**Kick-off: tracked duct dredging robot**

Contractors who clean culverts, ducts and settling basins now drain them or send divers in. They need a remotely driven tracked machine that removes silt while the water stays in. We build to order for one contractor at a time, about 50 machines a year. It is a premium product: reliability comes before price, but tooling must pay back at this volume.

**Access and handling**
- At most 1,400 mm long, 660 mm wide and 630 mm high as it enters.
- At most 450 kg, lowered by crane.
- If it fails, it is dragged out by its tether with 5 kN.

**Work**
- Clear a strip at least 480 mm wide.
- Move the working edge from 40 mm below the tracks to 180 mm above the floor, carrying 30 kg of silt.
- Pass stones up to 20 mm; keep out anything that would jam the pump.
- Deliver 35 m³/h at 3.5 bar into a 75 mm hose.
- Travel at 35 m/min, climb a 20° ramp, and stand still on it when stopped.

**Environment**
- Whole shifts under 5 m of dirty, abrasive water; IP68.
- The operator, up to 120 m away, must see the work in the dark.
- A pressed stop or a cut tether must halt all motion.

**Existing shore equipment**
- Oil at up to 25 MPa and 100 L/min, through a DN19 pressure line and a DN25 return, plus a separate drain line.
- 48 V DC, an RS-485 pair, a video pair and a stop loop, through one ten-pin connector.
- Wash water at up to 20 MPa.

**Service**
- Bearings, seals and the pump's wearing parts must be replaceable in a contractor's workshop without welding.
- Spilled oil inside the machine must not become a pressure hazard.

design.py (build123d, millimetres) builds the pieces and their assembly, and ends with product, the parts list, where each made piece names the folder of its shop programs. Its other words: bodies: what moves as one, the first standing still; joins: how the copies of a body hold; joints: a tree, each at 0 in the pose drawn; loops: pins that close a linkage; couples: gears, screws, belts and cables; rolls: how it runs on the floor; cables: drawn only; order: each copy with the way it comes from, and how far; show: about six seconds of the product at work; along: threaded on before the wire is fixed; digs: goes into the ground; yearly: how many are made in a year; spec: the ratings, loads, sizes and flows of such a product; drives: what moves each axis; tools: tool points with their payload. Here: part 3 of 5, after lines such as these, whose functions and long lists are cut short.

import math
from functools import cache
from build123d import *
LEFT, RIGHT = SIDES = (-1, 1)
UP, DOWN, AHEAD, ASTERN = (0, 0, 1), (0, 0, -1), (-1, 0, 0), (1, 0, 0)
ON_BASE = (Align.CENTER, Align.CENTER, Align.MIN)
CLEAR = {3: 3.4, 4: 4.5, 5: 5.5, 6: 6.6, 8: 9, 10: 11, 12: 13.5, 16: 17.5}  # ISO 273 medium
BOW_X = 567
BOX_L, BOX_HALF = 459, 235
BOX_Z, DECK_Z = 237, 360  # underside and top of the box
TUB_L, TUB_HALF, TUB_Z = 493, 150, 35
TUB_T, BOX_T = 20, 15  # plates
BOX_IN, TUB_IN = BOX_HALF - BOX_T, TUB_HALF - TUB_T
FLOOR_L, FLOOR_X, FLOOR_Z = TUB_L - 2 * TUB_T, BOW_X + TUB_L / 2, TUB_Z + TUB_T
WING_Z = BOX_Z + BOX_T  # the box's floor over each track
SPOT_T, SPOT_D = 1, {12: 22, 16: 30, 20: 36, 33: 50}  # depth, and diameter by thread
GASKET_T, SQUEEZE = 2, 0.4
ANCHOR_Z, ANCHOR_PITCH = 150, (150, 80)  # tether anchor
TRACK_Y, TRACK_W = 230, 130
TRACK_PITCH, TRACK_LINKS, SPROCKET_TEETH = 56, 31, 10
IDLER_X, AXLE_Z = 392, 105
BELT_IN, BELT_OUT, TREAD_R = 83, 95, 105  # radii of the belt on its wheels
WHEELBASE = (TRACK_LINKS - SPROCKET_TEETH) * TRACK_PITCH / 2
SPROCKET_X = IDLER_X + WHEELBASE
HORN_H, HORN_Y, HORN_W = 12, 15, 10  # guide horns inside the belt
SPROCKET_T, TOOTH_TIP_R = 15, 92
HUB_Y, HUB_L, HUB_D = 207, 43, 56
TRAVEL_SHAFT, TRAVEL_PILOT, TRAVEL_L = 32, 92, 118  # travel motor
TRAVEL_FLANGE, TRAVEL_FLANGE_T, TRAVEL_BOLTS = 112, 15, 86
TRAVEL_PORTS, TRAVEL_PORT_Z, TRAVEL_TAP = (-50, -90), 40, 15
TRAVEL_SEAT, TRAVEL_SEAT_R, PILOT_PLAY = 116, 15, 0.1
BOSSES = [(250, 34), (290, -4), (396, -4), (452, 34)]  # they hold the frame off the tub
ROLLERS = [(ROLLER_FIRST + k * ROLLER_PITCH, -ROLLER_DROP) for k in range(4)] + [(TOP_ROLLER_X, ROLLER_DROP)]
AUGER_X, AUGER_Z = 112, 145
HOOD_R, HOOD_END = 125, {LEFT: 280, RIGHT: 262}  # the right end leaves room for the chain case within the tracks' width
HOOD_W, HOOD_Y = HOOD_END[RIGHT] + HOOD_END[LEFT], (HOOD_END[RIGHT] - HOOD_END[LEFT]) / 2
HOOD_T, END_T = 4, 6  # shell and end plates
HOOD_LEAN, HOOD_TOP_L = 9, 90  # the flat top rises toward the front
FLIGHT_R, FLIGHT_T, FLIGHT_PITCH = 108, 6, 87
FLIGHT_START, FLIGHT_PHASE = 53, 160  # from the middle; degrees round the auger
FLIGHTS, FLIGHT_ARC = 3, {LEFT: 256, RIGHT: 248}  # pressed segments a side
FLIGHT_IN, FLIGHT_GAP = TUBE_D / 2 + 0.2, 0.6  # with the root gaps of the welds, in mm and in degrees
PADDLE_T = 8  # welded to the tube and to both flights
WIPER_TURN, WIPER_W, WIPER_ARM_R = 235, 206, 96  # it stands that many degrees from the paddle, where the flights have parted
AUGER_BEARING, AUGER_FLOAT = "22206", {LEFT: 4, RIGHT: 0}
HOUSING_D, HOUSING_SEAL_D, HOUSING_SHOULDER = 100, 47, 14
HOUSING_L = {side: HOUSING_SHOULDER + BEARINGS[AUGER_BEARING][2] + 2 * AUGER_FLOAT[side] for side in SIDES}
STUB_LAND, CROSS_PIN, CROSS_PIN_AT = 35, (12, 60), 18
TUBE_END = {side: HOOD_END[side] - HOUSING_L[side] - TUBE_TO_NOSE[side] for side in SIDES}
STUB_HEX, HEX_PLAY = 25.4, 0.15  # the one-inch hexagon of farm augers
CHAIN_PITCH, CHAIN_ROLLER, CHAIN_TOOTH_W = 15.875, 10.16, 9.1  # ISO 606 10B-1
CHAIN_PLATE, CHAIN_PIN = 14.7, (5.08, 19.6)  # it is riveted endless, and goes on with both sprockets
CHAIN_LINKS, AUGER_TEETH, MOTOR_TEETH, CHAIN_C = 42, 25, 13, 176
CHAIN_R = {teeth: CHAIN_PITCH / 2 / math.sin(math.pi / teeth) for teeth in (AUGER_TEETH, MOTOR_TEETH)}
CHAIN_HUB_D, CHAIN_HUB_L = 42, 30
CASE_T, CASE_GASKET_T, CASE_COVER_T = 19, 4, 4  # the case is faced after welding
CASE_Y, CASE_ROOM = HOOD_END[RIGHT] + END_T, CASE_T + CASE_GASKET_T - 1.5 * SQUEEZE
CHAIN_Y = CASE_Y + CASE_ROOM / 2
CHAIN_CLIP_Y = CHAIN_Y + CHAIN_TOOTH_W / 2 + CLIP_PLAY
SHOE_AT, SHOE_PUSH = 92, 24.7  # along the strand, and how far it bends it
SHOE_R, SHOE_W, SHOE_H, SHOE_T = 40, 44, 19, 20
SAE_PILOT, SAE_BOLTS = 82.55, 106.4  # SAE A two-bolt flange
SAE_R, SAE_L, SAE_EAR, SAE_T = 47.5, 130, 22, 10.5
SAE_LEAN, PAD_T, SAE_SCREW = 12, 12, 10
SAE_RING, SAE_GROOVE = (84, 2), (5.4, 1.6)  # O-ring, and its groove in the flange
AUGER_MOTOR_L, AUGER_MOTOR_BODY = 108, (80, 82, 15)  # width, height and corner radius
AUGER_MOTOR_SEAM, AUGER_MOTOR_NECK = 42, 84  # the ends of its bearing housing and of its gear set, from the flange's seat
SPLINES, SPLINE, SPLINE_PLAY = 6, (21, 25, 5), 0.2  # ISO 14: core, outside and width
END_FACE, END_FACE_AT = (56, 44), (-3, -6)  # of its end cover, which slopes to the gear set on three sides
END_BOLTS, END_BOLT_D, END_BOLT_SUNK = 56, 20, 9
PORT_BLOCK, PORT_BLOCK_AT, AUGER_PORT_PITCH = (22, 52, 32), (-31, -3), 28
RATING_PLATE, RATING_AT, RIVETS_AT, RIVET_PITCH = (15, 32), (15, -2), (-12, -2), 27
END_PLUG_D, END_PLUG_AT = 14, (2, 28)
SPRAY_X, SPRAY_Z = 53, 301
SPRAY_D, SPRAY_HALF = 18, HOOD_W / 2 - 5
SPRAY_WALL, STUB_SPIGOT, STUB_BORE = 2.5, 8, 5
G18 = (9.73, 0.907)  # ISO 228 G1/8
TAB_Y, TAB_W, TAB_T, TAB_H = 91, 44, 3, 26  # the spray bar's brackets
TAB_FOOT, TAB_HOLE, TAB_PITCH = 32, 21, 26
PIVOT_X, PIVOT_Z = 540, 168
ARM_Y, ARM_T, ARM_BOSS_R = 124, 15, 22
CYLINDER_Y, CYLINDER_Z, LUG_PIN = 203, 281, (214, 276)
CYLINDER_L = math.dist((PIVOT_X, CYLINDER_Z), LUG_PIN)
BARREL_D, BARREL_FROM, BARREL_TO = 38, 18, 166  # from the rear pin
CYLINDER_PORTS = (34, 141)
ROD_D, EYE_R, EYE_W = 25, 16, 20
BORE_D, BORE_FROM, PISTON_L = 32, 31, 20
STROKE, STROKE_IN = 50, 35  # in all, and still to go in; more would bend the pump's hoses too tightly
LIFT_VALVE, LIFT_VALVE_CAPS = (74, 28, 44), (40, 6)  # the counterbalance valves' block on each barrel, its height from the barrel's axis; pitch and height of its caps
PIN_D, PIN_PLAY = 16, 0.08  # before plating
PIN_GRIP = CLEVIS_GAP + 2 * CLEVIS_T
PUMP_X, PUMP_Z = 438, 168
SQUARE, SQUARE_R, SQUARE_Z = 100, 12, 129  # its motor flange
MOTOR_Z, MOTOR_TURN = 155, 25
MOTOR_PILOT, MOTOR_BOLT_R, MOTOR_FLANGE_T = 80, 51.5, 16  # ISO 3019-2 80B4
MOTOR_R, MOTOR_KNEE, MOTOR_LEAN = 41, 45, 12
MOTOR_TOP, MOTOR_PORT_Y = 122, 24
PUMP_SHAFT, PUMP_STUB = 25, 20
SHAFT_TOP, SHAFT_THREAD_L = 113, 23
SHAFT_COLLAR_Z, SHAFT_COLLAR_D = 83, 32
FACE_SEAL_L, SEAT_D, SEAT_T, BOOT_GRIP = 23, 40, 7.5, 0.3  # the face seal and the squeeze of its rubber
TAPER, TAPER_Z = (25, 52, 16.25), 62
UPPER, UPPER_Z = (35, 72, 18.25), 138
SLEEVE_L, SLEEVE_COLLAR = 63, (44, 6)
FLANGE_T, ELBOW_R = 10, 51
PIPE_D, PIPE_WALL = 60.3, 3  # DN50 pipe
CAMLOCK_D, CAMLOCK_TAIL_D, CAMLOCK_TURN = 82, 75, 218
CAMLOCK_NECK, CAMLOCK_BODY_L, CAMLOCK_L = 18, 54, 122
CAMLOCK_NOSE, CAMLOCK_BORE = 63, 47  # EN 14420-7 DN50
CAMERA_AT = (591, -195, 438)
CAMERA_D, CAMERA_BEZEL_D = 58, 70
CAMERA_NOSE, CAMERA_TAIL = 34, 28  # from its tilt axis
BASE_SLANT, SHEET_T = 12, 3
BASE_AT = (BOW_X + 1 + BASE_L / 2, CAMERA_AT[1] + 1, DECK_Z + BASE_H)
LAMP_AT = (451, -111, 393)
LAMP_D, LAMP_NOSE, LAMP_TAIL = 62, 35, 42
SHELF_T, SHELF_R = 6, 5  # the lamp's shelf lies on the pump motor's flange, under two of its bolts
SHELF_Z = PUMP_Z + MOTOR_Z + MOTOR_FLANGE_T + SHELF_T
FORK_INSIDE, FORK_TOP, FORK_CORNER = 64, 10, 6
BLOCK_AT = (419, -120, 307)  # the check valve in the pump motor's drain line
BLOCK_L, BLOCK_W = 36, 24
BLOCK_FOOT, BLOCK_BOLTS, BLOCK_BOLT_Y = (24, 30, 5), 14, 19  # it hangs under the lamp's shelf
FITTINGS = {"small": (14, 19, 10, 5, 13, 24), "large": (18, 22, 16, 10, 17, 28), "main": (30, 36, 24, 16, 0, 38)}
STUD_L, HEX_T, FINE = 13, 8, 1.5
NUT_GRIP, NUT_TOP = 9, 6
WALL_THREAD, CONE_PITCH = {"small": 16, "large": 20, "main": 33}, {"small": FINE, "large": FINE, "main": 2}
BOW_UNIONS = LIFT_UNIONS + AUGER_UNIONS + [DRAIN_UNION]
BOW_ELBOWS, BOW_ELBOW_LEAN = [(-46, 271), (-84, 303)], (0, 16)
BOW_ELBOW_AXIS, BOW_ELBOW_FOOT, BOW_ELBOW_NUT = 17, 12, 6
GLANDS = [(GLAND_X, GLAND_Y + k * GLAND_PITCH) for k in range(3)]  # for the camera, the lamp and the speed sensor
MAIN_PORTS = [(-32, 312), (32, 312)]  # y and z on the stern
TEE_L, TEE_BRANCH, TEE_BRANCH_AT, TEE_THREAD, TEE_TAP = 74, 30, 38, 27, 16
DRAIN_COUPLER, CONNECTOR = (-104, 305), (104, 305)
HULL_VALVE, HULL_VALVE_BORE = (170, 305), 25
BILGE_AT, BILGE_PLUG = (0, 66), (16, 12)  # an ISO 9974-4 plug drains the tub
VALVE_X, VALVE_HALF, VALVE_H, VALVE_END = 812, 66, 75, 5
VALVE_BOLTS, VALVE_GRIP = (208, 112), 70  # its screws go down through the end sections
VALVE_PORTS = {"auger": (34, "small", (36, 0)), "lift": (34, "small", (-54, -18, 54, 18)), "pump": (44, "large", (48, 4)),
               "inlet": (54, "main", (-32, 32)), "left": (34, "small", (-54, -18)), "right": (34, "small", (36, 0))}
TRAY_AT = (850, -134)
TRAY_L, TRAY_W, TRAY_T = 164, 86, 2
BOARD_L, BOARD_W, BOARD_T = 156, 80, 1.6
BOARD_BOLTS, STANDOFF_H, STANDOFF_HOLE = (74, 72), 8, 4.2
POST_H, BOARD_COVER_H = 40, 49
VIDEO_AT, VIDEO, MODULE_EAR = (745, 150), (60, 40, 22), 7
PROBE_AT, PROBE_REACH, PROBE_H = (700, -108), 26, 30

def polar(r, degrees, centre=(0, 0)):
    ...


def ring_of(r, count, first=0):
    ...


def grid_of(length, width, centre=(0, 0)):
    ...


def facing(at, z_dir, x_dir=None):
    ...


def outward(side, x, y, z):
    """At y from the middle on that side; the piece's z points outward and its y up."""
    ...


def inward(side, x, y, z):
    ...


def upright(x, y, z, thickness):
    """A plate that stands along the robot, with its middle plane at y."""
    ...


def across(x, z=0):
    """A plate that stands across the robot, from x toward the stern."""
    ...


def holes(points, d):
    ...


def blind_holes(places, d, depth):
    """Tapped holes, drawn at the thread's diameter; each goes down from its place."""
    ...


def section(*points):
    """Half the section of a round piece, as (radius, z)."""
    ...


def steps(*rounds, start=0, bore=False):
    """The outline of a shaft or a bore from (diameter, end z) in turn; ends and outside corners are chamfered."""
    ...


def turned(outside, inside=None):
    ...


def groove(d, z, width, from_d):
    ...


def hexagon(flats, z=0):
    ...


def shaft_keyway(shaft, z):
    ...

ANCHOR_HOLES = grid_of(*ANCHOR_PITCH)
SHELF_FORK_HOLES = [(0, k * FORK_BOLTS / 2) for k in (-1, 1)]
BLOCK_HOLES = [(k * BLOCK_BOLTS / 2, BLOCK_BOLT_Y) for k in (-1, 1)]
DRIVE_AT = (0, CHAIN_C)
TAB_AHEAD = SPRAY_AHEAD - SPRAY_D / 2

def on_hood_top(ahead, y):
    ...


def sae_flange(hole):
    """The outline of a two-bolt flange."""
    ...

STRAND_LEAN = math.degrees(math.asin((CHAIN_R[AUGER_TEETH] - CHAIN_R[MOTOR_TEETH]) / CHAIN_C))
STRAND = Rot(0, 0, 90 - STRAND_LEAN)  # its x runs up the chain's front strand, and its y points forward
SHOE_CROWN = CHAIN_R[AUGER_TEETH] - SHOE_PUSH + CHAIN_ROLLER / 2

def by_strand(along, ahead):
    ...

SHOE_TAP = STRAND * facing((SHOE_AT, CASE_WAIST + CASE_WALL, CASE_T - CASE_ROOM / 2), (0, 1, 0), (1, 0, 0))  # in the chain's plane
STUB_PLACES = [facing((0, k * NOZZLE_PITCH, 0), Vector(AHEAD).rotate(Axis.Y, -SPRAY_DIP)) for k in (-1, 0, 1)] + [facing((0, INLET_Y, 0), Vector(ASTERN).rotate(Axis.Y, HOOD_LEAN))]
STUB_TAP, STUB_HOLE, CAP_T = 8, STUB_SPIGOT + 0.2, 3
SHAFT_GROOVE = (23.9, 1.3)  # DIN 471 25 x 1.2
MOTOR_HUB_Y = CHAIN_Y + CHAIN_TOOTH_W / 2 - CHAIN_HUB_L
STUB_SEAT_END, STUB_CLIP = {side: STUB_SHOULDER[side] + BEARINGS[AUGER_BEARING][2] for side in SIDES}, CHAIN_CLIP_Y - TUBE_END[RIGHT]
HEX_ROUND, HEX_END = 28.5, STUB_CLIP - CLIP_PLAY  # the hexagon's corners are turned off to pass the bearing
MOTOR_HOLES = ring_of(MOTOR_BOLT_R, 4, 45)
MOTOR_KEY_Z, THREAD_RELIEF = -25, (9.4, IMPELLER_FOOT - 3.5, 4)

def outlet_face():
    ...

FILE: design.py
# Taper roller bearings: widths of cone and cup, corner radius, roller diameter and count, lean of the rollers, and the cones' apex and its distance from a roller's middle
TAPER_INSIDES = {TAPER: (15, 13, 1, 6.3, 16, 11.921, -82.886, 93.196), UPPER: (17, 15, 1.5, 8.7, 17, 11.931, -117.359, 129.395)}
RACEWAY = 13.856  # degrees from the axis


def make_taper_cup(bearing):
    _, width, corner, _, _, _, apex, _ = TAPER_INSIDES[bearing]
    slope = math.tan(math.radians(RACEWAY))
    with BuildPart() as ring:
        Cylinder(bearing[1] / 2, width, align=ON_BASE)
        fillet(ring.edges().filter_by(GeomType.CIRCLE).sort_by(Axis.Z)[0], corner)
        Cone(0.04 - apex * slope, 0.04 + (width - apex) * slope, width, align=ON_BASE, mode=Mode.SUBTRACT)
    return ring.part


def make_taper_cone(bearing):
    bore, outside, back = bearing
    width, _, corner, roller, count, lean, apex, reach = TAPER_INSIDES[bearing]
    half = math.radians(RACEWAY - lean)  # the roller's own taper
    slope, long = math.tan(math.radians(lean) - half), 0.68 * width
    low, high = back - 0.87 * width, back - 0.19 * width  # the raceway lies between two ribs
    r_low, r_high = (low - apex) * slope + 0.05, (high - apex) * slope + 0.05
    cage, flare = (bore + outside) / 4 + 0.2 * roller, 0.41 * width * math.tan(math.radians(lean))
    with BuildPart() as ring:
        with Locations((0, 0, (low + high) / 2)):
            Cone(cage - flare, cage + flare, 0.82 * width)
            Cone(cage - flare - 0.12 * roller, cage + flare - 0.12 * roller, 0.82 * width, mode=Mode.SUBTRACT)
        with Locations(*[Rot(0, 0, 360 * k / count) * Pos(0, 0, apex) * Rot(0, lean, 0) * Pos(0, 0, reach) for k in range(count)]):
            Cone((reach - long / 2) * math.tan(half), (reach + long / 2) * math.tan(half), long)
        with BuildSketch(Plane.XZ):
            Polygon((bore / 2, back - width), (r_low + 0.12 * roller, back - width), (r_low + 0.12 * roller, low), (r_low, low), (r_high, high),
                    (r_high + 0.35 * roller, high), (r_high + 0.35 * roller, back), (bore / 2, back), align=None)
        revolve(axis=Axis.Z)
        fillet(ring.edges().filter_by(GeomType.CIRCLE).group_by(Axis.Z)[-1].sort_by(SortBy.RADIUS)[0], corner)
    return ring.part


def make_seal_head():  # bellows, spring and ring as one solid; the rubber that grips is 1.5 thick
    r = (PUMP_SHAFT - BOOT_GRIP) / 2
    with BuildPart() as head:
        revolve(section((r, 0), (20, 0), (20, 3), (18, 3), (18, 15), (20, 15), (20, 20), (17, 20), (17, FACE_SEAL_L), (r + 1, FACE_SEAL_L), (r + 1, 12), (r, 12)))
    return head.part


# ---------------------------------------------------------------- bought: tracks, motors, cylinders, chain

TREAD_Y, TREAD_L, TREAD_SKEW = (19, 54), (20, 13), 9  # the top of a tread block: its inner and outer end, its length at each, and how far the outer end trails
TREAD_SLOPE, TREAD_ROUND, TREAD_CORNER = 30, 6, 5
TREAD_SUNK, TREAD_PHASE = 4, {LEFT: 0.65, RIGHT: 0.15}
BELT_FLAT, BELT_EDGE = 84, 7  # outside its running face the belt thins to its edges
LINK_POCKET = (27, 19, TOOTH_TIP_R + 1 - BELT_IN)  # for the sprocket's teeth, between the steel links


def along_track(s):
    """The place s along the track from the top of the sprocket; its z points from the belt's inner face toward the treads."""
    half_turn = SPROCKET_TEETH * TRACK_PITCH / 2
    s %= TRACK_LINKS * TRACK_PITCH
    lower, s = divmod(s, half_turn + WHEELBASE)
    turn = 180 * lower + 180 * min(s / half_turn, 1)
    return Pos(0 if lower else WHEELBASE) * Rot(0, 0, -turn) * Pos(max(s - half_turn, 0), BELT_IN) * Rot(-90, 0, 0)


def tread_block():
    """One of the left row; the right row's are its mirror images."""
    top = Plane.XY.offset(TREAD_R - BELT_IN)
    corners = [(k * length / 2 + trail, -y) for k in (1, -1) for y, length, trail in list(zip(TREAD_Y, TREAD_L, (0, TREAD_SKEW)))[::k]]
    with BuildPart() as block:
        with BuildSketch(top) as outline:
            Polygon(*corners[::-1], align=None)
            fillet(outline.vertices(), TREAD_CORNER)
        extrude(amount=BELT_OUT - TREAD_SUNK - TREAD_R)
        draft(block.faces() - block.faces().filter_by(Axis.Z), top, TREAD_SLOPE)
        fillet(block.edges().group_by(Axis.Z)[-1], TREAD_ROUND)
    return block.part


def guide_horn():
    with BuildPart() as horn:
        with BuildSketch(Plane.XZ):
            Polygon((-12, 1), (-5, -HORN_H), (5, -HORN_H), (12, 1), align=None)
        extrude(amount=HORN_W / 2, both=True)
    return horn.part


def make_track():
    blocks, horn = {LEFT: tread_block(), RIGHT: tread_block().mirror(Plane.XZ)}, guide_horn()
    links, half = [k * TRACK_PITCH for k in range(TRACK_LINKS)], [(BELT_IN, BELT_FLAT / 2), (BELT_OUT - BELT_EDGE, TRACK_W / 2), (BELT_OUT, TRACK_W / 2)]
    with BuildPart() as track:
        with BuildSketch(Plane.YZ) as belt:
            Polygon(*[(r, -y) for r, y in half], *half[::-1], align=None)
            fillet(belt.vertices().group_by(Axis.X)[-1], 1.5)
        extrude(amount=WHEELBASE)
        revolve(track.faces().sort_by(Axis.X)[0], Axis.Z, 180)
        add(track.part.rotate(Axis((WHEELBASE / 2, 0, 0), UP), 180))
        with Locations(*[along_track(s + TRACK_PITCH / 2) * Pos(0, k * HORN_Y) for s in links for k in (-1, 1)]):
            add(horn)
        for side, block in blocks.items():
            with Locations(*[along_track(s + TREAD_PHASE[side] * TRACK_PITCH) for s in links]):
                add(block)
        with Locations(*[along_track(s) for s in links]):
            Box(*LINK_POCKET[:2], 2 * LINK_POCKET[2], mode=Mode.SUBTRACT)
    return track.part


def studs(places, size, hex_height=0):
    """Male cone studs with their oil ways; each place is the foot of one."""
    thread, flats, _, bore = FITTINGS[size][:4]
    for place in places:
        if hex_height:
            extrude(place * hexagon(flats), amount=hex_height)
        with Locations(place * Pos(0, 0, hex_height)):
            Cylinder(thread / 2, STUD_L, align=ON_BASE)
            Cylinder(bore / 2, STUD_L, align=ON_BASE, mode=Mode.SUBTRACT)


def thread(place, d, pitch, start, end, male=False):
    return {"male": male, "d": d, "pitch": pitch, "from": list((place * Pos(0, 0, start)).position), "to": list((place * Pos(0, 0, end)).position)}


def stud_threads(places, size, hex_height=0):
    return [thread(place, FITTINGS[size][0], CONE_PITCH[size], hex_height, hex_height + STUD_L, True) for place in places]


TRAVEL_NOSE, TRAVEL_SEAL, G12 = HUB_Y - TUB_HALF + SPOT_T, (96, 3), (20.96, 1.814)
TRAVEL_PORT_PLACES = [facing((0, TRAVEL_PORT_Z, z), (0, 1, 0), (1, 0, 0)) for z in TRAVEL_PORTS]
TRAVEL_KEY_Z, TRAVEL_END = TRAVEL_NOSE + HUB_L / 2, TRAVEL_NOSE + HUB_L + 32


def make_travel_motor():
    pilot = (TRAVEL_PILOT - PILOT_PLAY) / 2
    with BuildPart() as motor:
        revolve(turned([(40, -TRAVEL_L), (44, 4 - TRAVEL_L), (44, -10), (pilot, -8), (pilot, 1), (40, 1), (40, TRAVEL_NOSE - 5), (37, TRAVEL_NOSE - 2)]))
        with BuildSketch():
            RectangleRounded(TRAVEL_FLANGE, TRAVEL_FLANGE, 13)
            holes(grid_of(TRAVEL_BOLTS, TRAVEL_BOLTS), CLEAR[10])
        extrude(amount=TRAVEL_FLANGE_T)
        groove(TRAVEL_SEAL[0] + 8, 0, 2.4, TRAVEL_SEAL[0])
        with Locations((0, TRAVEL_PORT_Z, -30)):
            Box(60, 10, TRAVEL_L, align=(Align.CENTER, Align.MIN, Align.MAX), mode=Mode.SUBTRACT)
        blind_holes(TRAVEL_PORT_PLACES, G12[0], 14)
        blind_holes([(0, 0, TRAVEL_NOSE)], TRAVEL_SHAFT + 6.1, TRAVEL_NOSE)
    return motor.part


def make_travel_shaft():
    with BuildPart() as shaft:
        revolve(turned(steps((TRAVEL_SHAFT + 6, TRAVEL_NOSE), (TRAVEL_SHAFT - 0.02, TRAVEL_NOSE + HUB_L - 1), (20, TRAVEL_END), start=0.1)))
        shaft_keyway(TRAVEL_SHAFT, TRAVEL_KEY_Z)
    return shaft.part


PAD_Y = HOOD_END[RIGHT] - PAD_T
END_COVER = Plane(Pos(0, 0, -AUGER_MOTOR_L) * Rot(0, 0, HOOD_LEAN))  # its end face; z points toward the flange
AUGER_PORT_PLACES = [END_COVER.location * facing((PORT_BLOCK_AT[0] - PORT_BLOCK[0] / 2, PORT_BLOCK_AT[1] + k * AUGER_PORT_PITCH / 2, PORT_BLOCK[2] / 2), AHEAD, UP) for k in (1, -1)]


def make_auger_motor():
    neck, seam, flange = (AUGER_MOTOR_L - end for end in (AUGER_MOTOR_NECK, AUGER_MOTOR_SEAM, SAE_T))
    bolts = grid_of(END_BOLTS, END_BOLTS)
    with BuildPart() as motor:  # z = 0 is the flange's seat; its x points forward
        with BuildSketch():
            sae_flange(CLEAR[SAE_SCREW])
        extrude(amount=-SAE_T)
        mirror(about=Plane.YZ, mode=Mode.REPLACE)
        groove(SAE_RING[0] + SAE_GROOVE[0], -SAE_GROOVE[1], SAE_GROOVE[1], SAE_RING[0])
        Cylinder(SAE_PILOT / 2, 2.8, align=ON_BASE)
        for start, end, inset in ((neck, seam - 1, 0), (seam - 1, seam + 1, 1.5), (seam + 1, flange, 0)):
            with BuildSketch(END_COVER.offset(start)):
                RectangleRounded(*AUGER_MOTOR_BODY)
                if inset:
                    offset(amount=-inset)
            extrude(amount=end - start)
        with BuildSketch(END_COVER.offset(neck)):
            RectangleRounded(*[size - 2 for size in AUGER_MOTOR_BODY])
        with BuildSketch(END_COVER):
            with Locations(END_FACE_AT):
                RectangleRounded(*END_FACE, 3)
        loft()
        with BuildSketch(END_COVER):
            with Locations(PORT_BLOCK_AT):
                RectangleRounded(*PORT_BLOCK[:2], 3)
        extrude(amount=PORT_BLOCK[2])
        with BuildSketch(END_COVER):  # each corner is relieved for a round boss
            with Locations(*bolts):
                Circle(END_BOLT_D / 2 + 1)
        extrude(amount=END_BOLT_SUNK + 3, mode=Mode.SUBTRACT)
        for at, d, top in [*[(bolt, END_BOLT_D, END_BOLT_SUNK) for bolt in bolts], (END_PLUG_AT, END_PLUG_D, END_BOLT_SUNK - 2)]:
            boss = revolve(turned([(d / 2 - 1.5, top), (d / 2, top + 1.5), (d / 2, neck)]), mode=Mode.PRIVATE)
            add(END_COVER.location * Pos(at) * boss)
        with Locations(END_COVER.location * Pos(RATING_AT)):
            Box(*RATING_PLATE, 4)
        with Locations(*[END_COVER.location * Pos(RIVETS_AT) * Pos(0, k * RIVET_PITCH / 2) for k in (-1, 1)]):
            Cylinder(2, 3)
        studs(AUGER_PORT_PLACES, "small", 4)
        blind_holes([(0, 0, 4)], 30.1, 44)
    return motor.part


def splines(play=0):
    core, outside, width = (size - play for size in SPLINE)
    with BuildSketch() as sketch:
        with PolarLocations(0, SPLINES):
            Rectangle(outside / 2, width, align=(Align.MIN, Align.CENTER))
        Circle(outside / 2, mode=Mode.INTERSECT)
        Circle(core / 2)
    return sketch.sketch


def make_auger_motor_shaft():
    shoulder, end = MOTOR_HUB_Y - PAD_Y, CHAIN_CLIP_Y - PAD_Y
    with BuildPart() as shaft:
        revolve(turned(steps((30, shoulder), start=-39.9)))
        extrude(Pos(0, 0, shoulder) * splines(SPLINE_PLAY), amount=end + 4 - shoulder)
        groove(SHAFT_GROOVE[0], end, SHAFT_GROOVE[1], 30)
    return shaft.part


BENT_AXIS = Pos(0, 0, MOTOR_KNEE) * Rot(0, -MOTOR_LEAN, 0)
MOTOR_PORT_PLACES = [BENT_AXIS * Pos(0, s * MOTOR_PORT_Y, MOTOR_TOP) for s in (RIGHT, LEFT)]
MOTOR_DRAIN = facing((-MOTOR_R - 9, 0, 72), AHEAD, DOWN)
SPEED_SENSOR = BENT_AXIS * Rot(0, 0, -60) * facing((MOTOR_R + 3, 0, 88), ASTERN)
MOTOR_SHAFT_END = SHAFT_TOP + 1 - MOTOR_Z


def make_pump_motor():
    with BuildPart() as motor:
        for place, r in ((Pos(0, 0, MOTOR_FLANGE_T), MOTOR_R + 2), (Pos(0, 0, 30), MOTOR_R + 1), (BENT_AXIS * Pos(0, 0, 12), MOTOR_R - 1), (BENT_AXIS * Pos(0, 0, 40), MOTOR_R - 1), (BENT_AXIS * Pos(0, 0, 68), MOTOR_R - 2)):
            with BuildSketch(Plane(place)):
                Circle(r)
        loft()
        with BuildSketch():
            RectangleRounded(SQUARE, SQUARE, SQUARE_R)
            holes(MOTOR_HOLES, CLEAR[8])
        extrude(amount=MOTOR_FLANGE_T)
        Cylinder(MOTOR_PILOT / 2 - 0.03, 8, align=(Align.CENTER, Align.CENTER, Align.MAX))
        collar = revolve(turned([(MOTOR_R - 1, 66), (MOTOR_R + 1, 69), (MOTOR_R + 1, 82), (MOTOR_R, 83), (MOTOR_R + 1, 84), (MOTOR_R + 1, 95), (MOTOR_R - 1, 97)]), mode=Mode.PRIVATE)
        add(BENT_AXIS * collar)
        with BuildSketch(Plane(BENT_AXIS).offset(96)):  # port plate
            RectangleRounded(44, 92, 5)
        extrude(amount=MOTOR_TOP - 96)
        for k in (-1, 1):  # its two ribs, with a plug between them on each side
            with BuildSketch(Plane(BENT_AXIS * Rot(90, 0, 0)).offset(k * 11)):
                Polygon((-38, 96), (38, 96), (21, MOTOR_TOP - 1), (-21, MOTOR_TOP - 1), align=None)
            extrude(amount=1.5, both=True)
            with Locations(BENT_AXIS * Pos(k * 30, 0, 96)):
                Cylinder(5.5, 6, align=ON_BASE)
            extrude(BENT_AXIS * Pos(k * 30) * hexagon(5, 102), amount=-3, mode=Mode.SUBTRACT)
        with Locations(SPEED_SENSOR):
            Cylinder(7, 10, align=(Align.CENTER, Align.CENTER, Align.MAX))
        with Locations(MOTOR_DRAIN):
            Cylinder(15, 20, align=(Align.CENTER, Align.CENTER, Align.MAX))
        studs(MOTOR_PORT_PLACES, "large", HEX_T)
        studs([MOTOR_DRAIN], "small", 4)
        blind_holes([(0, 0, 30)], 28.1, 40)
    return motor.part


def make_pump_motor_shaft():
    with BuildPart() as shaft:
        revolve(turned(steps((PUMP_STUB - 0.02, SHAFT_COLLAR_Z + SLEEVE_L + 0.5 - MOTOR_Z), (28, 29.9), start=MOTOR_SHAFT_END)))
        shaft_keyway(PUMP_STUB, MOTOR_KEY_Z)
    return shaft.part


CYLINDER_PORT_PLACES = [Pos(x, 0, BARREL_D / 2 + 11) for x in CYLINDER_PORTS]


def along_x(*rounds, start, mode=Mode.ADD):
    revolve(Rot(0, 90, 0) * turned(steps(*rounds, start=start)), axis=Axis.X, mode=mode)


def eye(x, way):
    with BuildSketch(Plane.XZ) as sketch:
        with Locations((x, 0)):
            Circle(EYE_R)
            with Locations((way * 13, 0)):
                Rectangle(26, 24)
            Circle(PIN_D / 2 + 0.05, mode=Mode.SUBTRACT)
    extrude(sketch.sketch, amount=EYE_W / 2, both=True)


def make_cylinder_barrel():
    with BuildPart() as barrel:
        along_x((BARREL_D - 4, BARREL_FROM + 3), (BARREL_D, BARREL_TO - 3), (BARREL_D - 5, BARREL_TO), start=BARREL_FROM)
        eye(0, 1)
        with Locations(*CYLINDER_PORT_PLACES):
            Cylinder(10.5, 16, align=(Align.CENTER, Align.CENTER, Align.MAX))
        with Locations(*[(x, 0, BARREL_D / 2 - 5) for x in CYLINDER_PORTS]):  # the welds round the ports
            Cone(13, 10, 8, align=ON_BASE)
        for x in (BARREL_FROM + 5, BARREL_TO - 7):  # and those of the barrel's ends
            with Locations(Pos(x) * Rot(0, 90, 0)):
                Torus(BARREL_D / 2 - 1.2, 2)
        middle = sum(CYLINDER_PORTS) / 2
        with Locations((middle, 0, 0)):  # the counterbalance valves' block, and its oil ways from port to port
            Box(*LIFT_VALVE, align=ON_BASE)
            Box(CYLINDER_PORTS[1] - CYLINDER_PORTS[0], 14, BARREL_D / 2 + 10, align=ON_BASE)
        for k in (-1, 1):
            extrude(Pos(middle + k * LIFT_VALVE_CAPS[0] / 2, 0, LIFT_VALVE[2]) * hexagon(LOCK_D), amount=LIFT_VALVE_CAPS[1])
        studs(CYLINDER_PORT_PLACES, "small", 7)
        with Locations(Pos(BORE_FROM) * Rot(0, 90, 0)):
            Cylinder(BORE_D / 2, STROKE + PISTON_L, align=ON_BASE, mode=Mode.SUBTRACT)
            Cylinder(ROD_D / 2 + 0.05, BARREL_TO, align=ON_BASE, mode=Mode.SUBTRACT)
    return barrel.part


def make_cylinder_rod():
    piston = BORE_FROM + STROKE_IN
    with BuildPart() as rod:
        along_x((BORE_D - 0.1, piston + PISTON_L), (ROD_D, CYLINDER_L - 85), (ROD_D - 5, CYLINDER_L - 78), (ROD_D + 2, CYLINDER_L - 62), (ROD_D, CYLINDER_L - 24), start=piston)
        eye(CYLINDER_L, -1)
    return rod.part


PIN_TURN = {side: 90 - side * (TUBE_END[side] + CROSS_PIN_AT - FLIGHT_START) * 360 / FLIGHT_PITCH for side in SIDES}  # from the flights' start; each cross pin lies clear of its flight
AUGER_TOOTH = FLIGHT_PHASE - PIN_TURN[RIGHT]  # where the auger's sprocket has a tooth gap, and its hexagon a corner


def chain_runs():
    """The chain's way, anticlockwise from the bottom of the rear strand, as (pitches, the point at a share of it)."""
    def wrap(centre, r, start, sweep):
        return abs(sweep) / math.degrees(2 * math.asin(CHAIN_PITCH / 2 / r)), lambda t: Vector(polar(r, start + t * sweep, centre))

    def strand(a, b):
        return (b - a).length / CHAIN_PITCH, lambda t: a + (b - a) * t

    big, small, bend = CHAIN_R[AUGER_TEETH], CHAIN_R[MOTOR_TEETH], SHOE_R + CHAIN_ROLLER / 2
    shoe = by_strand(SHOE_AT, SHOE_CROWN + SHOE_R)
    off, on = (math.degrees(math.atan2(shoe[1] - y, shoe[0] - x) + k * math.acos((r + bend) / math.dist(shoe, (x, y)))) % 360 for (x, y), r, k in ((DRIVE_AT, small, -1), ((0, 0), big, 1)))
    arcs = [wrap(DRIVE_AT, small, STRAND_LEAN, off - STRAND_LEAN), wrap(shoe, bend, off + 180, on - off), wrap((0, 0), big, on, 360 + STRAND_LEAN - on)]
    return [run for last, arc in zip(arcs[-1:] + arcs, arcs) for run in (strand(last[1](1), arc[1](0)), arc)]


def chain_pins():
    runs, pins = chain_runs(), []
    first = (AUGER_TOOTH - STRAND_LEAN) * AUGER_TEETH / 360 % 1
    spare = CHAIN_LINKS - sum(length for length, _ in runs)  # the slack that is left lies in the front strand
    runs[2] = (runs[2][0] + spare, runs[2][1])
    for length, point in runs:
        pins += [point((first + k) / length) for k in range(math.ceil(length - first))]
        first = (first - length) % 1
    return pins


CHAIN_PINS = chain_pins()
TOP_PIN = max(CHAIN_PINS, key=lambda pin: pin.Y)
MOTOR_TOOTH = math.degrees(math.atan2(TOP_PIN.Y - CHAIN_C, TOP_PIN.X))


def make_chain():
    links = [Location((p + q) / 2, (0, 0, math.degrees(math.atan2(q.Y - p.Y, q.X - p.X)))) for p, q in zip(CHAIN_PINS, CHAIN_PINS[1:] + CHAIN_PINS[:1])]
    with BuildPart() as chain:
        for places, start, thickness in ((links[::2], 4.85, 1.7), (links[1::2], 6.7, 1.6)):
            for k in (-1, 1):
                with BuildSketch(Plane.XY.offset(k * start)):
                    with Locations(*places):
                        SlotCenterToCenter(CHAIN_PITCH, CHAIN_PLATE)
                extrude(amount=k * thickness)
        with Locations(*CHAIN_PINS):
            Cylinder(CHAIN_ROLLER / 2, 9.7)
            Cylinder(CHAIN_PIN[0] / 2, CHAIN_PIN[1])
    return chain.part


def sprocket_blank(teeth, length):
    seat = 0.505 * CHAIN_ROLLER + 0.1
    with BuildPart() as sprocket:
        with BuildSketch():
            Circle(CHAIN_R[teeth] + 3.4)
            with PolarLocations(CHAIN_R[teeth], teeth):
                Circle(seat, mode=Mode.SUBTRACT)
                Polygon(polar(seat, -118), (5, -8.4), (5, 8.4), polar(seat, 118), align=None, mode=Mode.SUBTRACT)
        extrude(amount=CHAIN_TOOTH_W / 2, both=True)
        Cylinder(CHAIN_HUB_D / 2, length - CHAIN_TOOTH_W / 2, align=ON_BASE)
    return sprocket.part


def make_chain_sprocket():
    blank = sprocket_blank(MOTOR_TEETH, CHAIN_HUB_L)
    with BuildPart() as sprocket:
        add(blank)
        extrude(splines(), amount=CHAIN_HUB_L, both=True, mode=Mode.SUBTRACT)
    return sprocket.part


def make_auger_sprocket():
    blank = sprocket_blank(AUGER_TEETH, HEX_END - STUB_SEAT_END[RIGHT])
    with BuildPart() as sprocket:
        add(blank)
        extrude(hexagon(STUB_HEX), amount=CHAIN_HUB_L, both=True, mode=Mode.SUBTRACT)
    return sprocket.part


# ---------------------------------------------------------------- bought: valves and fittings

VALVE_L = sum(length for length, _, _ in VALVE_PORTS.values())


def valve_section(name):
    """The x of its middle."""
    before = list(VALVE_PORTS)[:list(VALVE_PORTS).index(name)]
    return sum(VALVE_PORTS[other][0] for other in before) + (VALVE_PORTS[name][0] - VALVE_L) / 2


def valve_ports(name):
    return [Pos(valve_section(name), y, VALVE_H) for y in VALVE_PORTS[name][2]]


COIL_D, COIL_L, COIL_Z = 32, 54, 34
VALVE_PLUG, LOCK_D, LOCK_L, LOCK_Z = (-62, -100, COIL_Z + 44), 18, 14, 62  # its loom's plug, and the cartridges that lock each line of the tracks


def make_valve_bank():
    with BuildPart() as bank:
        for name, (length, size, _) in VALVE_PORTS.items():
            x = valve_section(name)
            with Locations((x, 0)):
                Box(length - 1, 2 * VALVE_HALF, VALVE_H, align=ON_BASE)
            for side in {"inlet": (), "pump": (LEFT,)}.get(name, SIDES):
                with Locations(outward(side, x, VALVE_HALF, COIL_Z)):
                    Cylinder(COIL_D / 2, COIL_L, align=ON_BASE)
                if name in ("left", "right"):
                    extrude(outward(side, x, VALVE_HALF, LOCK_Z) * hexagon(LOCK_D), amount=LOCK_L)
            studs(valve_ports(name), size)
        Box(VALVE_L + 2 * VALVE_END, 2 * VALVE_HALF - 4, VALVE_H - 2, align=ON_BASE)
        for d, depth in ((CLEAR[8], VALVE_H), (15, VALVE_H - VALVE_GRIP)):
            blind_holes([(x, y, VALVE_H) for x, y in grid_of(*VALVE_BOLTS)], d, depth)
        with Locations(*[(0, s * VALVE_PLUG[1], COIL_Z + COIL_D / 2 - 2) for s in SIDES]):
            Box(VALVE_L - 30, 24, 16, align=ON_BASE)  # wiring ducts over the coils
        with Locations(VALVE_PLUG):
            Cylinder(10, 16, align=(Align.CENTER, Align.CENTER, Align.MAX))
    return bank.part


def hose_mouth(size, bent):
    """Where the hose leaves its end fitting, whose origin is the tip of the stud."""
    radius, ferrule = FITTINGS[size][4:]
    return Pos(radius + 5 + ferrule, 0, NUT_TOP + 4 + radius) * Rot(0, 90, 0) if bent else Pos(0, 0, NUT_TOP + 3 + ferrule)


@cache
def make_hose_end(size, bent):
    d, flats, hose, bore, radius, ferrule = FITTINGS[size]
    mouth = hose_mouth(size, bent)
    with BuildPart() as end:
        with BuildLine(Plane.XZ):
            Line((0, 0), (0, NUT_TOP + 4))
            if bent:
                RadiusArc((0, NUT_TOP + 4), (radius, NUT_TOP + 4 + radius), radius)
                Line((radius, NUT_TOP + 4 + radius), (radius + 6, NUT_TOP + 4 + radius))
        with BuildSketch():
            Circle(bore / 2 + 1.5)
        sweep()
        extrude(hexagon(flats, -NUT_GRIP), amount=NUT_GRIP + NUT_TOP)
        revolve(section((flats / 2 - 1, NUT_TOP), (flats, NUT_TOP), (flats, 0), (flats / 2 + 3, NUT_TOP - 3)), mode=Mode.SUBTRACT)
        blind_holes([(0, 0, 0)], d, NUT_GRIP)
        sleeve = revolve(turned(steps((hose + 4, 0), start=-ferrule)), mode=Mode.PRIVATE)
        add(mouth * sleeve)
        blind_holes([mouth], hose + 0.2, ferrule - 5)
    return end.part


@cache
def make_union(size, wall, d):
    """Screwed through a wall from outside, with a stud on each side."""
    with BuildPart() as union:
        extrude(hexagon(d + 6), amount=HEX_T)
        Cylinder(d / 2, wall, align=(Align.CENTER, Align.CENTER, Align.MAX))
        studs(union_studs(wall), size)
        Hole(FITTINGS[size][3] / 2)
    return union.part


def union_studs(wall):
    return [Pos(0, 0, HEX_T), Rot(180, 0, 0) * Pos(0, 0, wall)]


BOW_ELBOW_STUDS = [facing((BOW_ELBOW_FOOT, 0, BOW_ELBOW_AXIS), ASTERN, UP), union_studs(TUB_T)[1]]


def make_bow_elbow():
    d, bore = WALL_THREAD["large"], FITTINGS["large"][3]
    with BuildPart() as elbow:
        revolve(turned(steps((d, BOW_ELBOW_AXIS), start=-TUB_T)))
        extrude(hexagon(d + 6), amount=BOW_ELBOW_NUT)  # the lock nut, which holds it with its stud upright
        with BuildSketch(Plane.XZ) as body:
            with Locations((1, BOW_ELBOW_AXIS + 0.5)):
                Rectangle(2 * BOW_ELBOW_FOOT - 2, d + 1)
            fillet(body.vertices().group_by(Axis.Y)[-1].sort_by(Axis.X)[0], d / 2)
        extrude(amount=d / 2 + 0.5, both=True)
        studs(BOW_ELBOW_STUDS, "large")
        blind_holes(BOW_ELBOW_STUDS[:1], bore, BOW_ELBOW_FOOT + bore / 2 + 1)
        blind_holes(BOW_ELBOW_STUDS[1:], bore - 1, TUB_T + BOW_ELBOW_AXIS)
    return elbow.part


def make_port_adaptor():
    with BuildPart() as adaptor:
        extrude(hexagon(27), amount=HEX_T)
        Cylinder(G12[0] / 2, 12, align=(Align.CENTER, Align.CENTER, Align.MAX))
        studs([Pos(0, 0, HEX_T)], "small")
        Hole(FITTINGS["small"][3] / 2)
    return adaptor.part


@cache
def make_quick_coupler(size):
    d = WALL_THREAD[size]
    with BuildPart() as coupler:
        revolve(turned(steps((d, 0), (d + 4, 30), (d + 10, 2 * d + 16), (d + 2, 2 * d + 22), start=-BOX_T)))
        extrude(hexagon(d + 8), amount=14)
        studs(union_studs(BOX_T)[1:], size)
        Hole(FITTINGS[size][3] / 2)
    return coupler.part


TEE_PORTS = [Pos(0, 0, TEE_L), facing((TEE_BRANCH, 0, TEE_BRANCH_AT), ASTERN, UP)]  # its run and its branch

def make_return_tee():
    d, bore = WALL_THREAD["main"], FITTINGS["main"][3]
    with BuildPart() as tee:
        revolve(turned(steps((d, 0), (d + 7, TEE_L), start=-BOX_T)))
        extrude(hexagon(d + 8), amount=12)  # the lock nut, which holds it with its branch upright
        with Locations(TEE_PORTS[1]):
            Cylinder(TEE_THREAD / 2 + 4, TEE_BRANCH, align=(Align.CENTER, Align.CENTER, Align.MAX))
        studs(union_studs(BOX_T)[1:], "main")
        Hole(bore / 2)
        blind_holes(TEE_PORTS[1:], bore, TEE_BRANCH)
        for place, port in zip(TEE_PORTS, (d, TEE_THREAD)):
            blind_holes([place], port, TEE_TAP + 1)
    return tee.part


def make_return_coupler():
    with BuildPart() as coupler:
        revolve(turned(steps((WALL_THREAD["main"], 0), (44, 30), (54, 62), (40, 70), start=-TEE_TAP)))
        extrude(hexagon(46), amount=16)
        Hole(12.5)
    return coupler.part


def make_return_relief():
    with BuildPart() as valve:
        revolve(turned(steps((TEE_THREAD, 0), (30, 34), start=-TEE_TAP)))
        extrude(hexagon(32), amount=12)
        blind_holes([Rot(180, 0, 0) * Pos(0, 0, TEE_TAP)], FITTINGS["main"][3], TEE_TAP + 10)
        with Locations(*[Rot(0, 0, turn) * Pos(0, 0, 22) * Rot(90, 0, 0) for turn in (0, 90)]):
            Cylinder(6, 40, mode=Mode.SUBTRACT)  # its outlets
    return valve.part


def make_hull_valve():
    d = WALL_THREAD["main"]
    with BuildPart() as valve:
        revolve(turned(steps((d, 0), (d + 7, 32), (6, 38), (18, 44), start=-BOX_T)))
        extrude(hexagon(d + 8), amount=12)
        blind_holes([Rot(180, 0, 0) * Pos(0, 0, BOX_T)], HULL_VALVE_BORE, BOX_T + 10)
        with Locations(*[Rot(0, 0, turn) * Pos(0, 0, 22) * Rot(90, 0, 0) for turn in (0, 90)]):
            Cylinder(7, 50, mode=Mode.SUBTRACT)  # its outlets
    return valve.part


BLOCK_STUDS = [facing((k * BLOCK_L / 2, 0, 0), (k, 0, 0), UP) for k in (-1, 1)]
BLOCK_TOP = SHELF_Z - SHELF_T - BLOCK_AT[2]


def make_drain_block():
    with BuildPart() as block:
        Box(BLOCK_L, BLOCK_W, BLOCK_W)
        chamfer(block.edges().filter_by(Axis.X), 2)
        Box(BLOCK_FOOT[0], 2 * SHELF_R, BLOCK_TOP, align=ON_BASE)
        with BuildSketch(Plane.XY.offset(BLOCK_TOP)):
            with Locations((0, -SHELF_R)):
                RectangleRounded(*BLOCK_FOOT[:2], SHELF_R - 1, align=(Align.CENTER, Align.MIN))
            holes(BLOCK_HOLES, CLEAR[4] + 0.5)
        extrude(amount=-BLOCK_FOOT[2])
        studs(BLOCK_STUDS, "small")
    return block.part


def make_nozzle():
    with BuildPart() as nozzle:
        revolve(turned([(G18[0] / 2, 1 - STUB_TAP), (G18[0] / 2, 0), (5, 0), (5, 12), (4.5, 19)], [(2, 1 - STUB_TAP), (2, 14), (0.7, 16), (0.7, 19)]))
        extrude(hexagon(12), amount=11)
        blind_holes([(0, 0, 12)], 4, 12)
        with Locations((0, 0, 19)):
            Box(1.5, 12, 4, mode=Mode.SUBTRACT)  # the fan's slit
    return nozzle.part


def make_water_coupler():
    with BuildPart() as coupler:
        revolve(turned(steps((G18[0], 0), (15, 22), (20, 44), (16, 48), start=1 - STUB_TAP)))
        extrude(hexagon(17), amount=9)
        Hole(STUB_BORE / 2)
    return coupler.part


def make_welding_elbow():
    with BuildPart() as elbow:  # it starts along +z and turns toward +y
        with BuildSketch():
            Circle(PIPE_D / 2)
            Circle(PIPE_D / 2 - PIPE_WALL, mode=Mode.SUBTRACT)
        revolve(axis=Axis((0, ELBOW_R, 0), AHEAD), revolution_arc=90)
    return elbow.part


def make_camlock_adaptor():
    r, nose, end = PIPE_D / 2, CAMLOCK_NOSE / 2, CAMLOCK_NECK + 40
    with BuildPart() as adaptor:
        revolve(turned([(r, 0), (r, CAMLOCK_NECK - 8), (nose, CAMLOCK_NECK - 4), (nose, CAMLOCK_NECK + 12), (nose - 4, CAMLOCK_NECK + 16), (nose - 4, CAMLOCK_NECK + 22), (nose, CAMLOCK_NECK + 26), (nose, end)],
                       [(r - PIPE_WALL, 0), (CAMLOCK_BORE / 2, CAMLOCK_NECK), (CAMLOCK_BORE / 2, end)]))
    return adaptor.part


def make_camlock_coupler():
    r, tail, top = CAMLOCK_D / 2, CAMLOCK_TAIL_D / 2, CAMLOCK_BODY_L
    socket, bore = CAMLOCK_NOSE / 2 + 0.1, CAMLOCK_BORE / 2
    with BuildPart() as coupler:
        revolve(turned([(r + 1, 0), (r + 1, 6), (r - 1, 8), (r - 1, 36), (r, 37), (r, 41), (r - 2, 42), (r - 2, 45), (r, 46), (r, 49), (r - 2, 50), (r - 1, top), (tail - 1, top + 2), (tail - 1, 80), (tail, 81), (tail, 88),
                        (tail - 1, 92), (tail - 1, CAMLOCK_L - 12), (tail, CAMLOCK_L - 11), (tail, CAMLOCK_L - 3), (tail - 1.5, CAMLOCK_L)], [(socket, 0), (socket, 40), (bore, 40), (bore, top - 8), (tail - 4, top + 10), (tail - 4, CAMLOCK_L)]))
        for turn in (0, 180):
            plane = Plane(Rot(0, 0, turn) * Rot(90, 0, 0))
            for offset in (-12, 7):  # the ears that carry each lever
                with BuildSketch(plane.offset(offset)):
                    with Locations((r + 4, 24)):
                        RectangleRounded(18, 30, 7)
                extrude(amount=5)
            with BuildSketch(plane) as lever:
                Polygon((r, 14), (r + 14, 14), (r + 14, 34), (r + 6, 52), (r + 8, 86), (r + 3, 86), (r + 1, 50), (r, 34), align=None)
                fillet(lever.vertices(), 2)
            extrude(amount=7, both=True)
            with Locations(plane.location * Pos(r + 7, 24)):  # the lever's rivet
                Cylinder(3, 27)
            with Locations(Rot(0, 0, turn) * Pos(r + 5, 0, 69) * Rot(0, 90, 0)):  # its pull ring
                Torus(11, 1)
            with Locations(Rot(0, 0, turn + 70) * Pos(r, 0, top - 8)):  # and the lug of its safety pin
                Box(9, 6, 16)
                Cylinder(1.5, 6, rotation=(90, 0, 0), mode=Mode.SUBTRACT)
    return coupler.part


# ---------------------------------------------------------------- bought: camera, lamp, electrics

WINDOW_D, GLAND_L, TRUNNION_TAP = 46, 10, 9
GLAND_H = 20  # of those on the deck


def lantern(*rounds, nose):
    """A sealed round housing along x, with a trunnion on each side."""
    with BuildPart() as part:
        along_x(*rounds, start=-nose)
        Cylinder(8, FORK_INSIDE, rotation=(90, 0, 0))
        blind_holes([outward(s, 0, FORK_INSIDE / 2, 0) for s in SIDES], 6, TRUNNION_TAP)
        blind_holes([facing((-nose, 0, 0), AHEAD)], WINDOW_D, 6)
    return part.part


def make_camera():
    return lantern((CAMERA_BEZEL_D, 9 - CAMERA_NOSE), (CAMERA_D, CAMERA_TAIL), (14, CAMERA_TAIL + GLAND_L), nose=CAMERA_NOSE)


def make_lamp():
    with BuildPart() as lamp:
        add(lantern((LAMP_D, 7 - LAMP_NOSE), (LAMP_D - 3, -8), (LAMP_D - 1, -4), (LAMP_D - 8, LAMP_TAIL - 8), (LAMP_D - 20, LAMP_TAIL), (14, LAMP_TAIL + GLAND_L), nose=LAMP_NOSE))
        with Locations(*[facing((-LAMP_NOSE, y, z), AHEAD) for y, z in ring_of(27, 6, 30)]):
            Cylinder(2.7, 4)  # bezel screws
        extrude(Pos(12) * hexagon(10), amount=LAMP_D / 2)  # its test plug
    return lamp.part


@cache
def make_window(leds):
    with BuildPart() as window:
        Cylinder(WINDOW_D / 2, 3, align=ON_BASE)
        with Locations((0, 0, 3)):
            Cone(7 if leds else 14, 5 if leds else 10, 2, align=ON_BASE)
            if leds:
                with PolarLocations(15, leds):
                    Cone(5, 3, 2, align=ON_BASE)
    return window.part


# Grommet
RUBBER_GROMMET_HOLE = 12  # hole in the panel
RUBBER_GROMMET_T = 3  # panel thickness
RUBBER_GROMMET_BORE = 8  # bore, for the cable
RUBBER_GROMMET_OD = 16  # flange diameter
RUBBER_GROMMET_F = 2  # flange thickness, each side
RUBBER_GROMMET_H = 7  # height over all
RUBBER_GROMMET_SKIN = 0  # skin that closes the bore at the outer face, 0 if open


def make_rubber_grommet_grommet():
    with BuildPart() as grommet:
        with Locations((0, 0, RUBBER_GROMMET_F / 2), (0, 0, -RUBBER_GROMMET_T - RUBBER_GROMMET_F / 2)):
            Cylinder(RUBBER_GROMMET_OD / 2, RUBBER_GROMMET_F)
        fillet(grommet.edges(), 0.4 * RUBBER_GROMMET_F)
        with Locations((0, 0, -RUBBER_GROMMET_T / 2)):
            Cylinder(RUBBER_GROMMET_HOLE / 2, RUBBER_GROMMET_T)  # the groove that the panel sits in
        with Locations((0, 0, RUBBER_GROMMET_F - RUBBER_GROMMET_SKIN)):
            Cylinder(RUBBER_GROMMET_BORE / 2, RUBBER_GROMMET_H - RUBBER_GROMMET_SKIN, align=(Align.CENTER, Align.CENTER, Align.MAX), mode=Mode.SUBTRACT)
        rims = grommet.edges().filter_by(GeomType.CIRCLE).filter_by(lambda e: abs(e.radius - RUBBER_GROMMET_BORE / 2) < 0.01).sort_by(Axis.Z)
        fillet(rims[:1] if RUBBER_GROMMET_SKIN else rims, 0.2 * RUBBER_GROMMET_F)
    return grommet.part


# Cover post
HEXAGON_STANDOFF_MALE_M = 3  # both threads, major diameter
HEXAGON_STANDOFF_MALE_PITCH = 0.5  # thread pitch
HEXAGON_STANDOFF_MALE_L = POST_H  # length of the hexagon, the height that it gives
HEXAGON_STANDOFF_MALE_STUD = 6  # stud length
HEXAGON_STANDOFF_MALE_AF = 5.5  # width across flats
HEXAGON_STANDOFF_MALE_DEPTH = 6  # female thread depth


def make_hexagon_standoff_male_standoff():
    up, down = (Align.CENTER, Align.CENTER, Align.MIN), (Align.CENTER, Align.CENTER, Align.MAX)
    with BuildPart() as standoff:
        Cylinder(0.59 * HEXAGON_STANDOFF_MALE_AF, HEXAGON_STANDOFF_MALE_L, align=up)
        chamfer(standoff.edges().filter_by(GeomType.CIRCLE), 0.08 * HEXAGON_STANDOFF_MALE_AF)  # turned ends, which cut the hexagon's corners
        with BuildSketch():
            RegularPolygon(HEXAGON_STANDOFF_MALE_AF / 2, 6, major_radius=False, rotation=30)
        extrude(amount=HEXAGON_STANDOFF_MALE_L, mode=Mode.INTERSECT)
        with Locations((0, 0, HEXAGON_STANDOFF_MALE_L)):
            Cylinder(HEXAGON_STANDOFF_MALE_M / 2, HEXAGON_STANDOFF_MALE_DEPTH, align=down, mode=Mode.SUBTRACT)  # female thread, at its major diameter
        Cylinder(HEXAGON_STANDOFF_MALE_M / 2 - 0.65 * HEXAGON_STANDOFF_MALE_PITCH, 1.5 * HEXAGON_STANDOFF_MALE_PITCH, align=down)  # undercut
        with Locations((0, 0, -1.5 * HEXAGON_STANDOFF_MALE_PITCH)):
            Cylinder(HEXAGON_STANDOFF_MALE_M / 2, HEXAGON_STANDOFF_MALE_STUD - 1.5 * HEXAGON_STANDOFF_MALE_PITCH, align=down)  # stud
        chamfer(standoff.edges().group_by(Axis.Z)[0], 0.6 * HEXAGON_STANDOFF_MALE_PITCH)
    return standoff.part


def make_gland():
    with BuildPart() as gland:
        revolve(turned([(6, -8), (6, 0), (7.5, 0), (7.5, 17), (6, GLAND_H)]))
        extrude(hexagon(17), amount=5)
        extrude(hexagon(17, 9), amount=7)
        Hole(2.6)
    return gland.part


def make_tether_socket():
    d = WALL_THREAD["large"]
    with BuildPart() as socket:
        revolve(turned(steps((d, 0), (d + 6, 36), start=-BOX_T)))
        extrude(hexagon(d + 10), amount=10)
        blind_holes([(0, 0, 36)], d, 14)
    return socket.part


@cache
def make_module(length, width, height):
    with BuildPart() as module:
        with BuildSketch():
            RectangleRounded(length + 4 * MODULE_EAR, width, 3)
            holes([(k * (length / 2 + MODULE_EAR), 0) for k in (-1, 1)], CLEAR[4])
        extrude(amount=3)
        with BuildSketch():
            RectangleRounded(length, width, 3)
        extrude(amount=height)
    return module.part


def make_leak_probe():
    with BuildPart() as probe:
        with BuildSketch():
            SlotCenterPoint((-PROBE_REACH / 2, 0), (0, 0), 16)
            holes([(0, 0)], CLEAR[4])
        extrude(amount=3)
        with Locations((-PROBE_REACH, 0)):
            Cylinder(4, PROBE_H, align=ON_BASE)
        with Locations((-PROBE_REACH, 0, 3)):
            Cylinder(10, 16, align=ON_BASE)  # the float
        with Locations((-PROBE_REACH, 0, PROBE_H - 5)):
            Cylinder(7, 2, align=ON_BASE)  # its stop
    return probe.part


# ---------------------------------------------------------------- places

FLIP = Rot(180, 0, 0)
ENDS = (FLIP, Location())
HOOD = Pos(AUGER_X, 0, AUGER_Z)
PUMP = Pos(PUMP_X, 0, PUMP_Z)
PUMP_MOTOR = PUMP * Pos(0, 0, MOTOR_Z) * Rot(0, 0, MOTOR_TURN)
OUTLET = PUMP * outlet_face() * Rot(0, 0, 180)
DISCHARGE = OUTLET * Pos(0, 0, GASKET_T - SQUEEZE + FLANGE_T)
RISER = Pos(DISCHARGE.position + Vector(-ELBOW_R, 0, ELBOW_R))
SPRAY = Pos(SPRAY_X, HOOD_Y, SPRAY_Z)
STUBS = [SPRAY * place * Pos(0, 0, SPRAY_D / 2) for place in STUB_PLACES]
TABS = [HOOD * on_hood_top(TAB_AHEAD, HOOD_Y + s * TAB_Y) * Rot(0, 0, 180) for s in SIDES]
CHAIN = upright(AUGER_X, CHAIN_Y, AUGER_Z, 0)
MOTOR_SPROCKET = CHAIN * Pos(DRIVE_AT) * Rot(0, 0, MOTOR_TOOTH)
CASE = upright(AUGER_X, CASE_Y + CASE_T / 2, AUGER_Z, CASE_T)
SHOE, SHOE_SEAT = CHAIN * STRAND * Pos(SHOE_AT, SHOE_CROWN), CASE * SHOE_TAP * Pos(0, 0, -SPOT_T)
AUGER_MOTOR = outward(RIGHT, AUGER_X + DRIVE_AT[0], PAD_Y, AUGER_Z + DRIVE_AT[1])
PHASE = Vector(ASTERN).rotate(Axis.Y, -FLIGHT_PHASE)
WIPER_WAY = PHASE.rotate(Axis.Y, -WIPER_TURN)
WIPER = HOOD * facing((0, 0, 0), WIPER_WAY.rotate(Axis.Y, -90), WIPER_WAY) * Pos(0, 0, PADDLE_T / 2)  # the arm's leading face
HOUSINGS = [facing((AUGER_X, s * (HOOD_END[s] - HOUSING_L[s]), AUGER_Z), (0, s, 0), Vector(ASTERN).rotate(Axis.Y, HOOD_LEAN)) for s in SIDES]
TUBE_ENDS = [facing((AUGER_X, s * TUBE_END[s], AUGER_Z), (0, s, 0), PHASE) * Rot(0, 0, PIN_TURN[s]) for s in SIDES]
CYLINDER_WAY = Vector(LUG_PIN[0] - PIVOT_X, 0, LUG_PIN[1] - CYLINDER_Z).normalized()
CYLINDERS = [facing((PIVOT_X, s * CYLINDER_Y, CYLINDER_Z), CYLINDER_WAY.rotate(Axis.Y, 90), CYLINDER_WAY) for s in SIDES]
PINS = [outward(s, x, CYLINDER_Y + PIN_GRIP / 2, z) for x, z in ((PIVOT_X, CYLINDER_Z), LUG_PIN) for s in SIDES] + [inward(s, PIVOT_X, ARM_Y - PIN_GRIP / 2, PIVOT_Z) for s in SIDES]
TRAVEL = [outward(s, SPROCKET_X, TUB_HALF - SPOT_T, AXLE_Z) for s in SIDES]
HOLE_CAPS = [inward(s, IDLER_X + x, TUB_IN, AXLE_Z + z) for s in SIDES for x, z in BOSSES] + [facing((BOW_X + TUB_L - TUB_T, y, ANCHOR_Z + z), AHEAD) for y, z in ANCHOR_HOLES]
AUGER_BEARINGS = [place * Pos(0, 0, HOUSING_SHOULDER + AUGER_FLOAT[s]) for place, s in zip(HOUSINGS, SIDES)]
HUBS = [place * Pos(0, 0, TRAVEL_NOSE) for place in TRAVEL]
IDLERS = [upright(IDLER_X, s * TRACK_Y, AXLE_Z, 0) for s in SIDES]
ROLLER_PLACES = [place * Pos(x, z) for place in IDLERS for x, z in ROLLERS]
TENSIONERS = [Pos(0, s * TRACK_Y) * across(IDLER_X, AXLE_Z) for s in SIDES]
VALVES = Pos(VALVE_X, 0, FLOOR_Z)
BOARD = Pos(*TRAY_AT, WING_Z + STANDOFF_H)
BOARD_COVER = BOARD * Pos(0, 0, BOARD_T + POST_H + TRAY_T)
CAMERA, LAMP, BLOCK = Pos(CAMERA_AT), Pos(LAMP_AT), Pos(BLOCK_AT)
CHEEKS = [place * outward(s, 0, FORK_INSIDE / 2 + SHEET_T, 0) for place in (CAMERA, LAMP) for s in SIDES]
FORK_FEET = [Pos(*CAMERA_AT[:2], BASE_AT[2]), Pos(*LAMP_AT[:2], SHELF_Z)]
BASE_BOLTS, SHELF_BOLTS = [[foot * Pos(x, y) for x, y in SHELF_FORK_HOLES] for foot in FORK_FEET]
SPRAY_BOLTS = [place * Pos(-TAB_HOLE, k * TAB_PITCH / 2) for place in TABS for k in (-1, 1)]
BOW_PLACES = [facing((BOW_X + SPOT_T, y, z), AHEAD, UP) for y, z in BOW_UNIONS]
ELBOW_PLACES = [facing((BOW_X + SPOT_T, y, z), AHEAD, Vector(UP).rotate(Axis.X, -lean)) for (y, z), lean in zip(BOW_ELBOWS, BOW_ELBOW_LEAN)]
MOTOR_BOLTS = [PUMP_MOTOR * Pos(x, y, MOTOR_FLANGE_T + (SHELF_T if y < 0 else 0)) * Rot(0, 0, math.degrees(math.atan2(y, x)) + 30) for x, y in MOTOR_HOLES]
STERN_PLACES = [facing((BOW_X + BOX_L - SPOT_T, y, z), ASTERN, UP) for y, z in (*MAIN_PORTS, DRAIN_COUPLER, CONNECTOR, HULL_VALVE)]
BILGE = facing((BOW_X + TUB_L - SPOT_T, *BILGE_AT), ASTERN, UP)
ADAPTORS = [motor * port for motor in TRAVEL for port in TRAVEL_PORT_PLACES]
GLAND_PLACES = [Pos(x, y, DECK_Z - SPOT_T) for x, y in GLANDS]


def hood_plate(y, thickness):
    return upright(AUGER_X, y, AUGER_Z, thickness)


def hood_end(side, thickness, off=0):
    """A plate that stands that far outside the inner face of an end plate."""
    return hood_plate(side * (HOOD_END[side] + off + thickness / 2), thickness)


def hood_screws(side, off, points):
    return [outward(side, AUGER_X + x, HOOD_END[side] + END_T + off, AUGER_Z + z) for x, z in points]


def flights(side):
    step = FLIGHT_ARC[side] + FLIGHT_GAP
    return [facing((AUGER_X, side * FLIGHT_START, AUGER_Z), (0, side, 0), PHASE) * Rot(0, 0, -side * k * step) * Pos(0, 0, k * FLIGHT_PITCH * step / 360) for k in range(FLIGHTS)]


def both_ends(places, z):
    return [place * end * Pos(0, 0, z) for place in places for end in ENDS]


# ---------------------------------------------------------------- hoses

def seat(foot, hex_height=0, toward=None, body="frame", inside=None):
    """A hose end on the stud with that foot; with toward it is an elbow that points that way."""
    tip = foot * Pos(0, 0, hex_height + STUD_L)
    if toward:
        axis = Plane(tip).z_dir
        tip = facing(tip.position, axis, Vector(toward) - axis * Vector(toward).dot(axis))
    return {"body": body, "place": tip, "bent": bool(toward), "inside": inside}


def outer(place, toward=None):
    return seat(place, HEX_T, toward)


def inner(place, wall):
    return seat(place * union_studs(wall)[1], inside="wall")


def valve(name, k):
    return seat(VALVES * valve_ports(name)[k], inside="bank")


def cylinder_port(k, port, bearing):
    x, y = polar(1, bearing)
    return seat(CYLINDERS[k] * CYLINDER_PORT_PLACES[port], 7, (x, -SIDES[k] * y, 0), f"{NAMES[k]} barrel")


NAMES = ("left", "right")
# The hoses that flex are cut for the whole lift: the pump's (290 and 255 long) must keep a radius of 50 at its top, which is to be checked,
# and the auger's (345 and 349) have 13 and 18 to spare at its bottom.
PUMP_LOOPS = [[("head", (477, 2, 544), (1, -0.4, -0.15)), ("frame", (565, -27, 417), (-0.05, -0.3, -1))], [("head", (499, -38, 545), (1, -0.15, -0.2)), ("frame", (569, -44, 425), (-0.25, -0.15, -1))]]
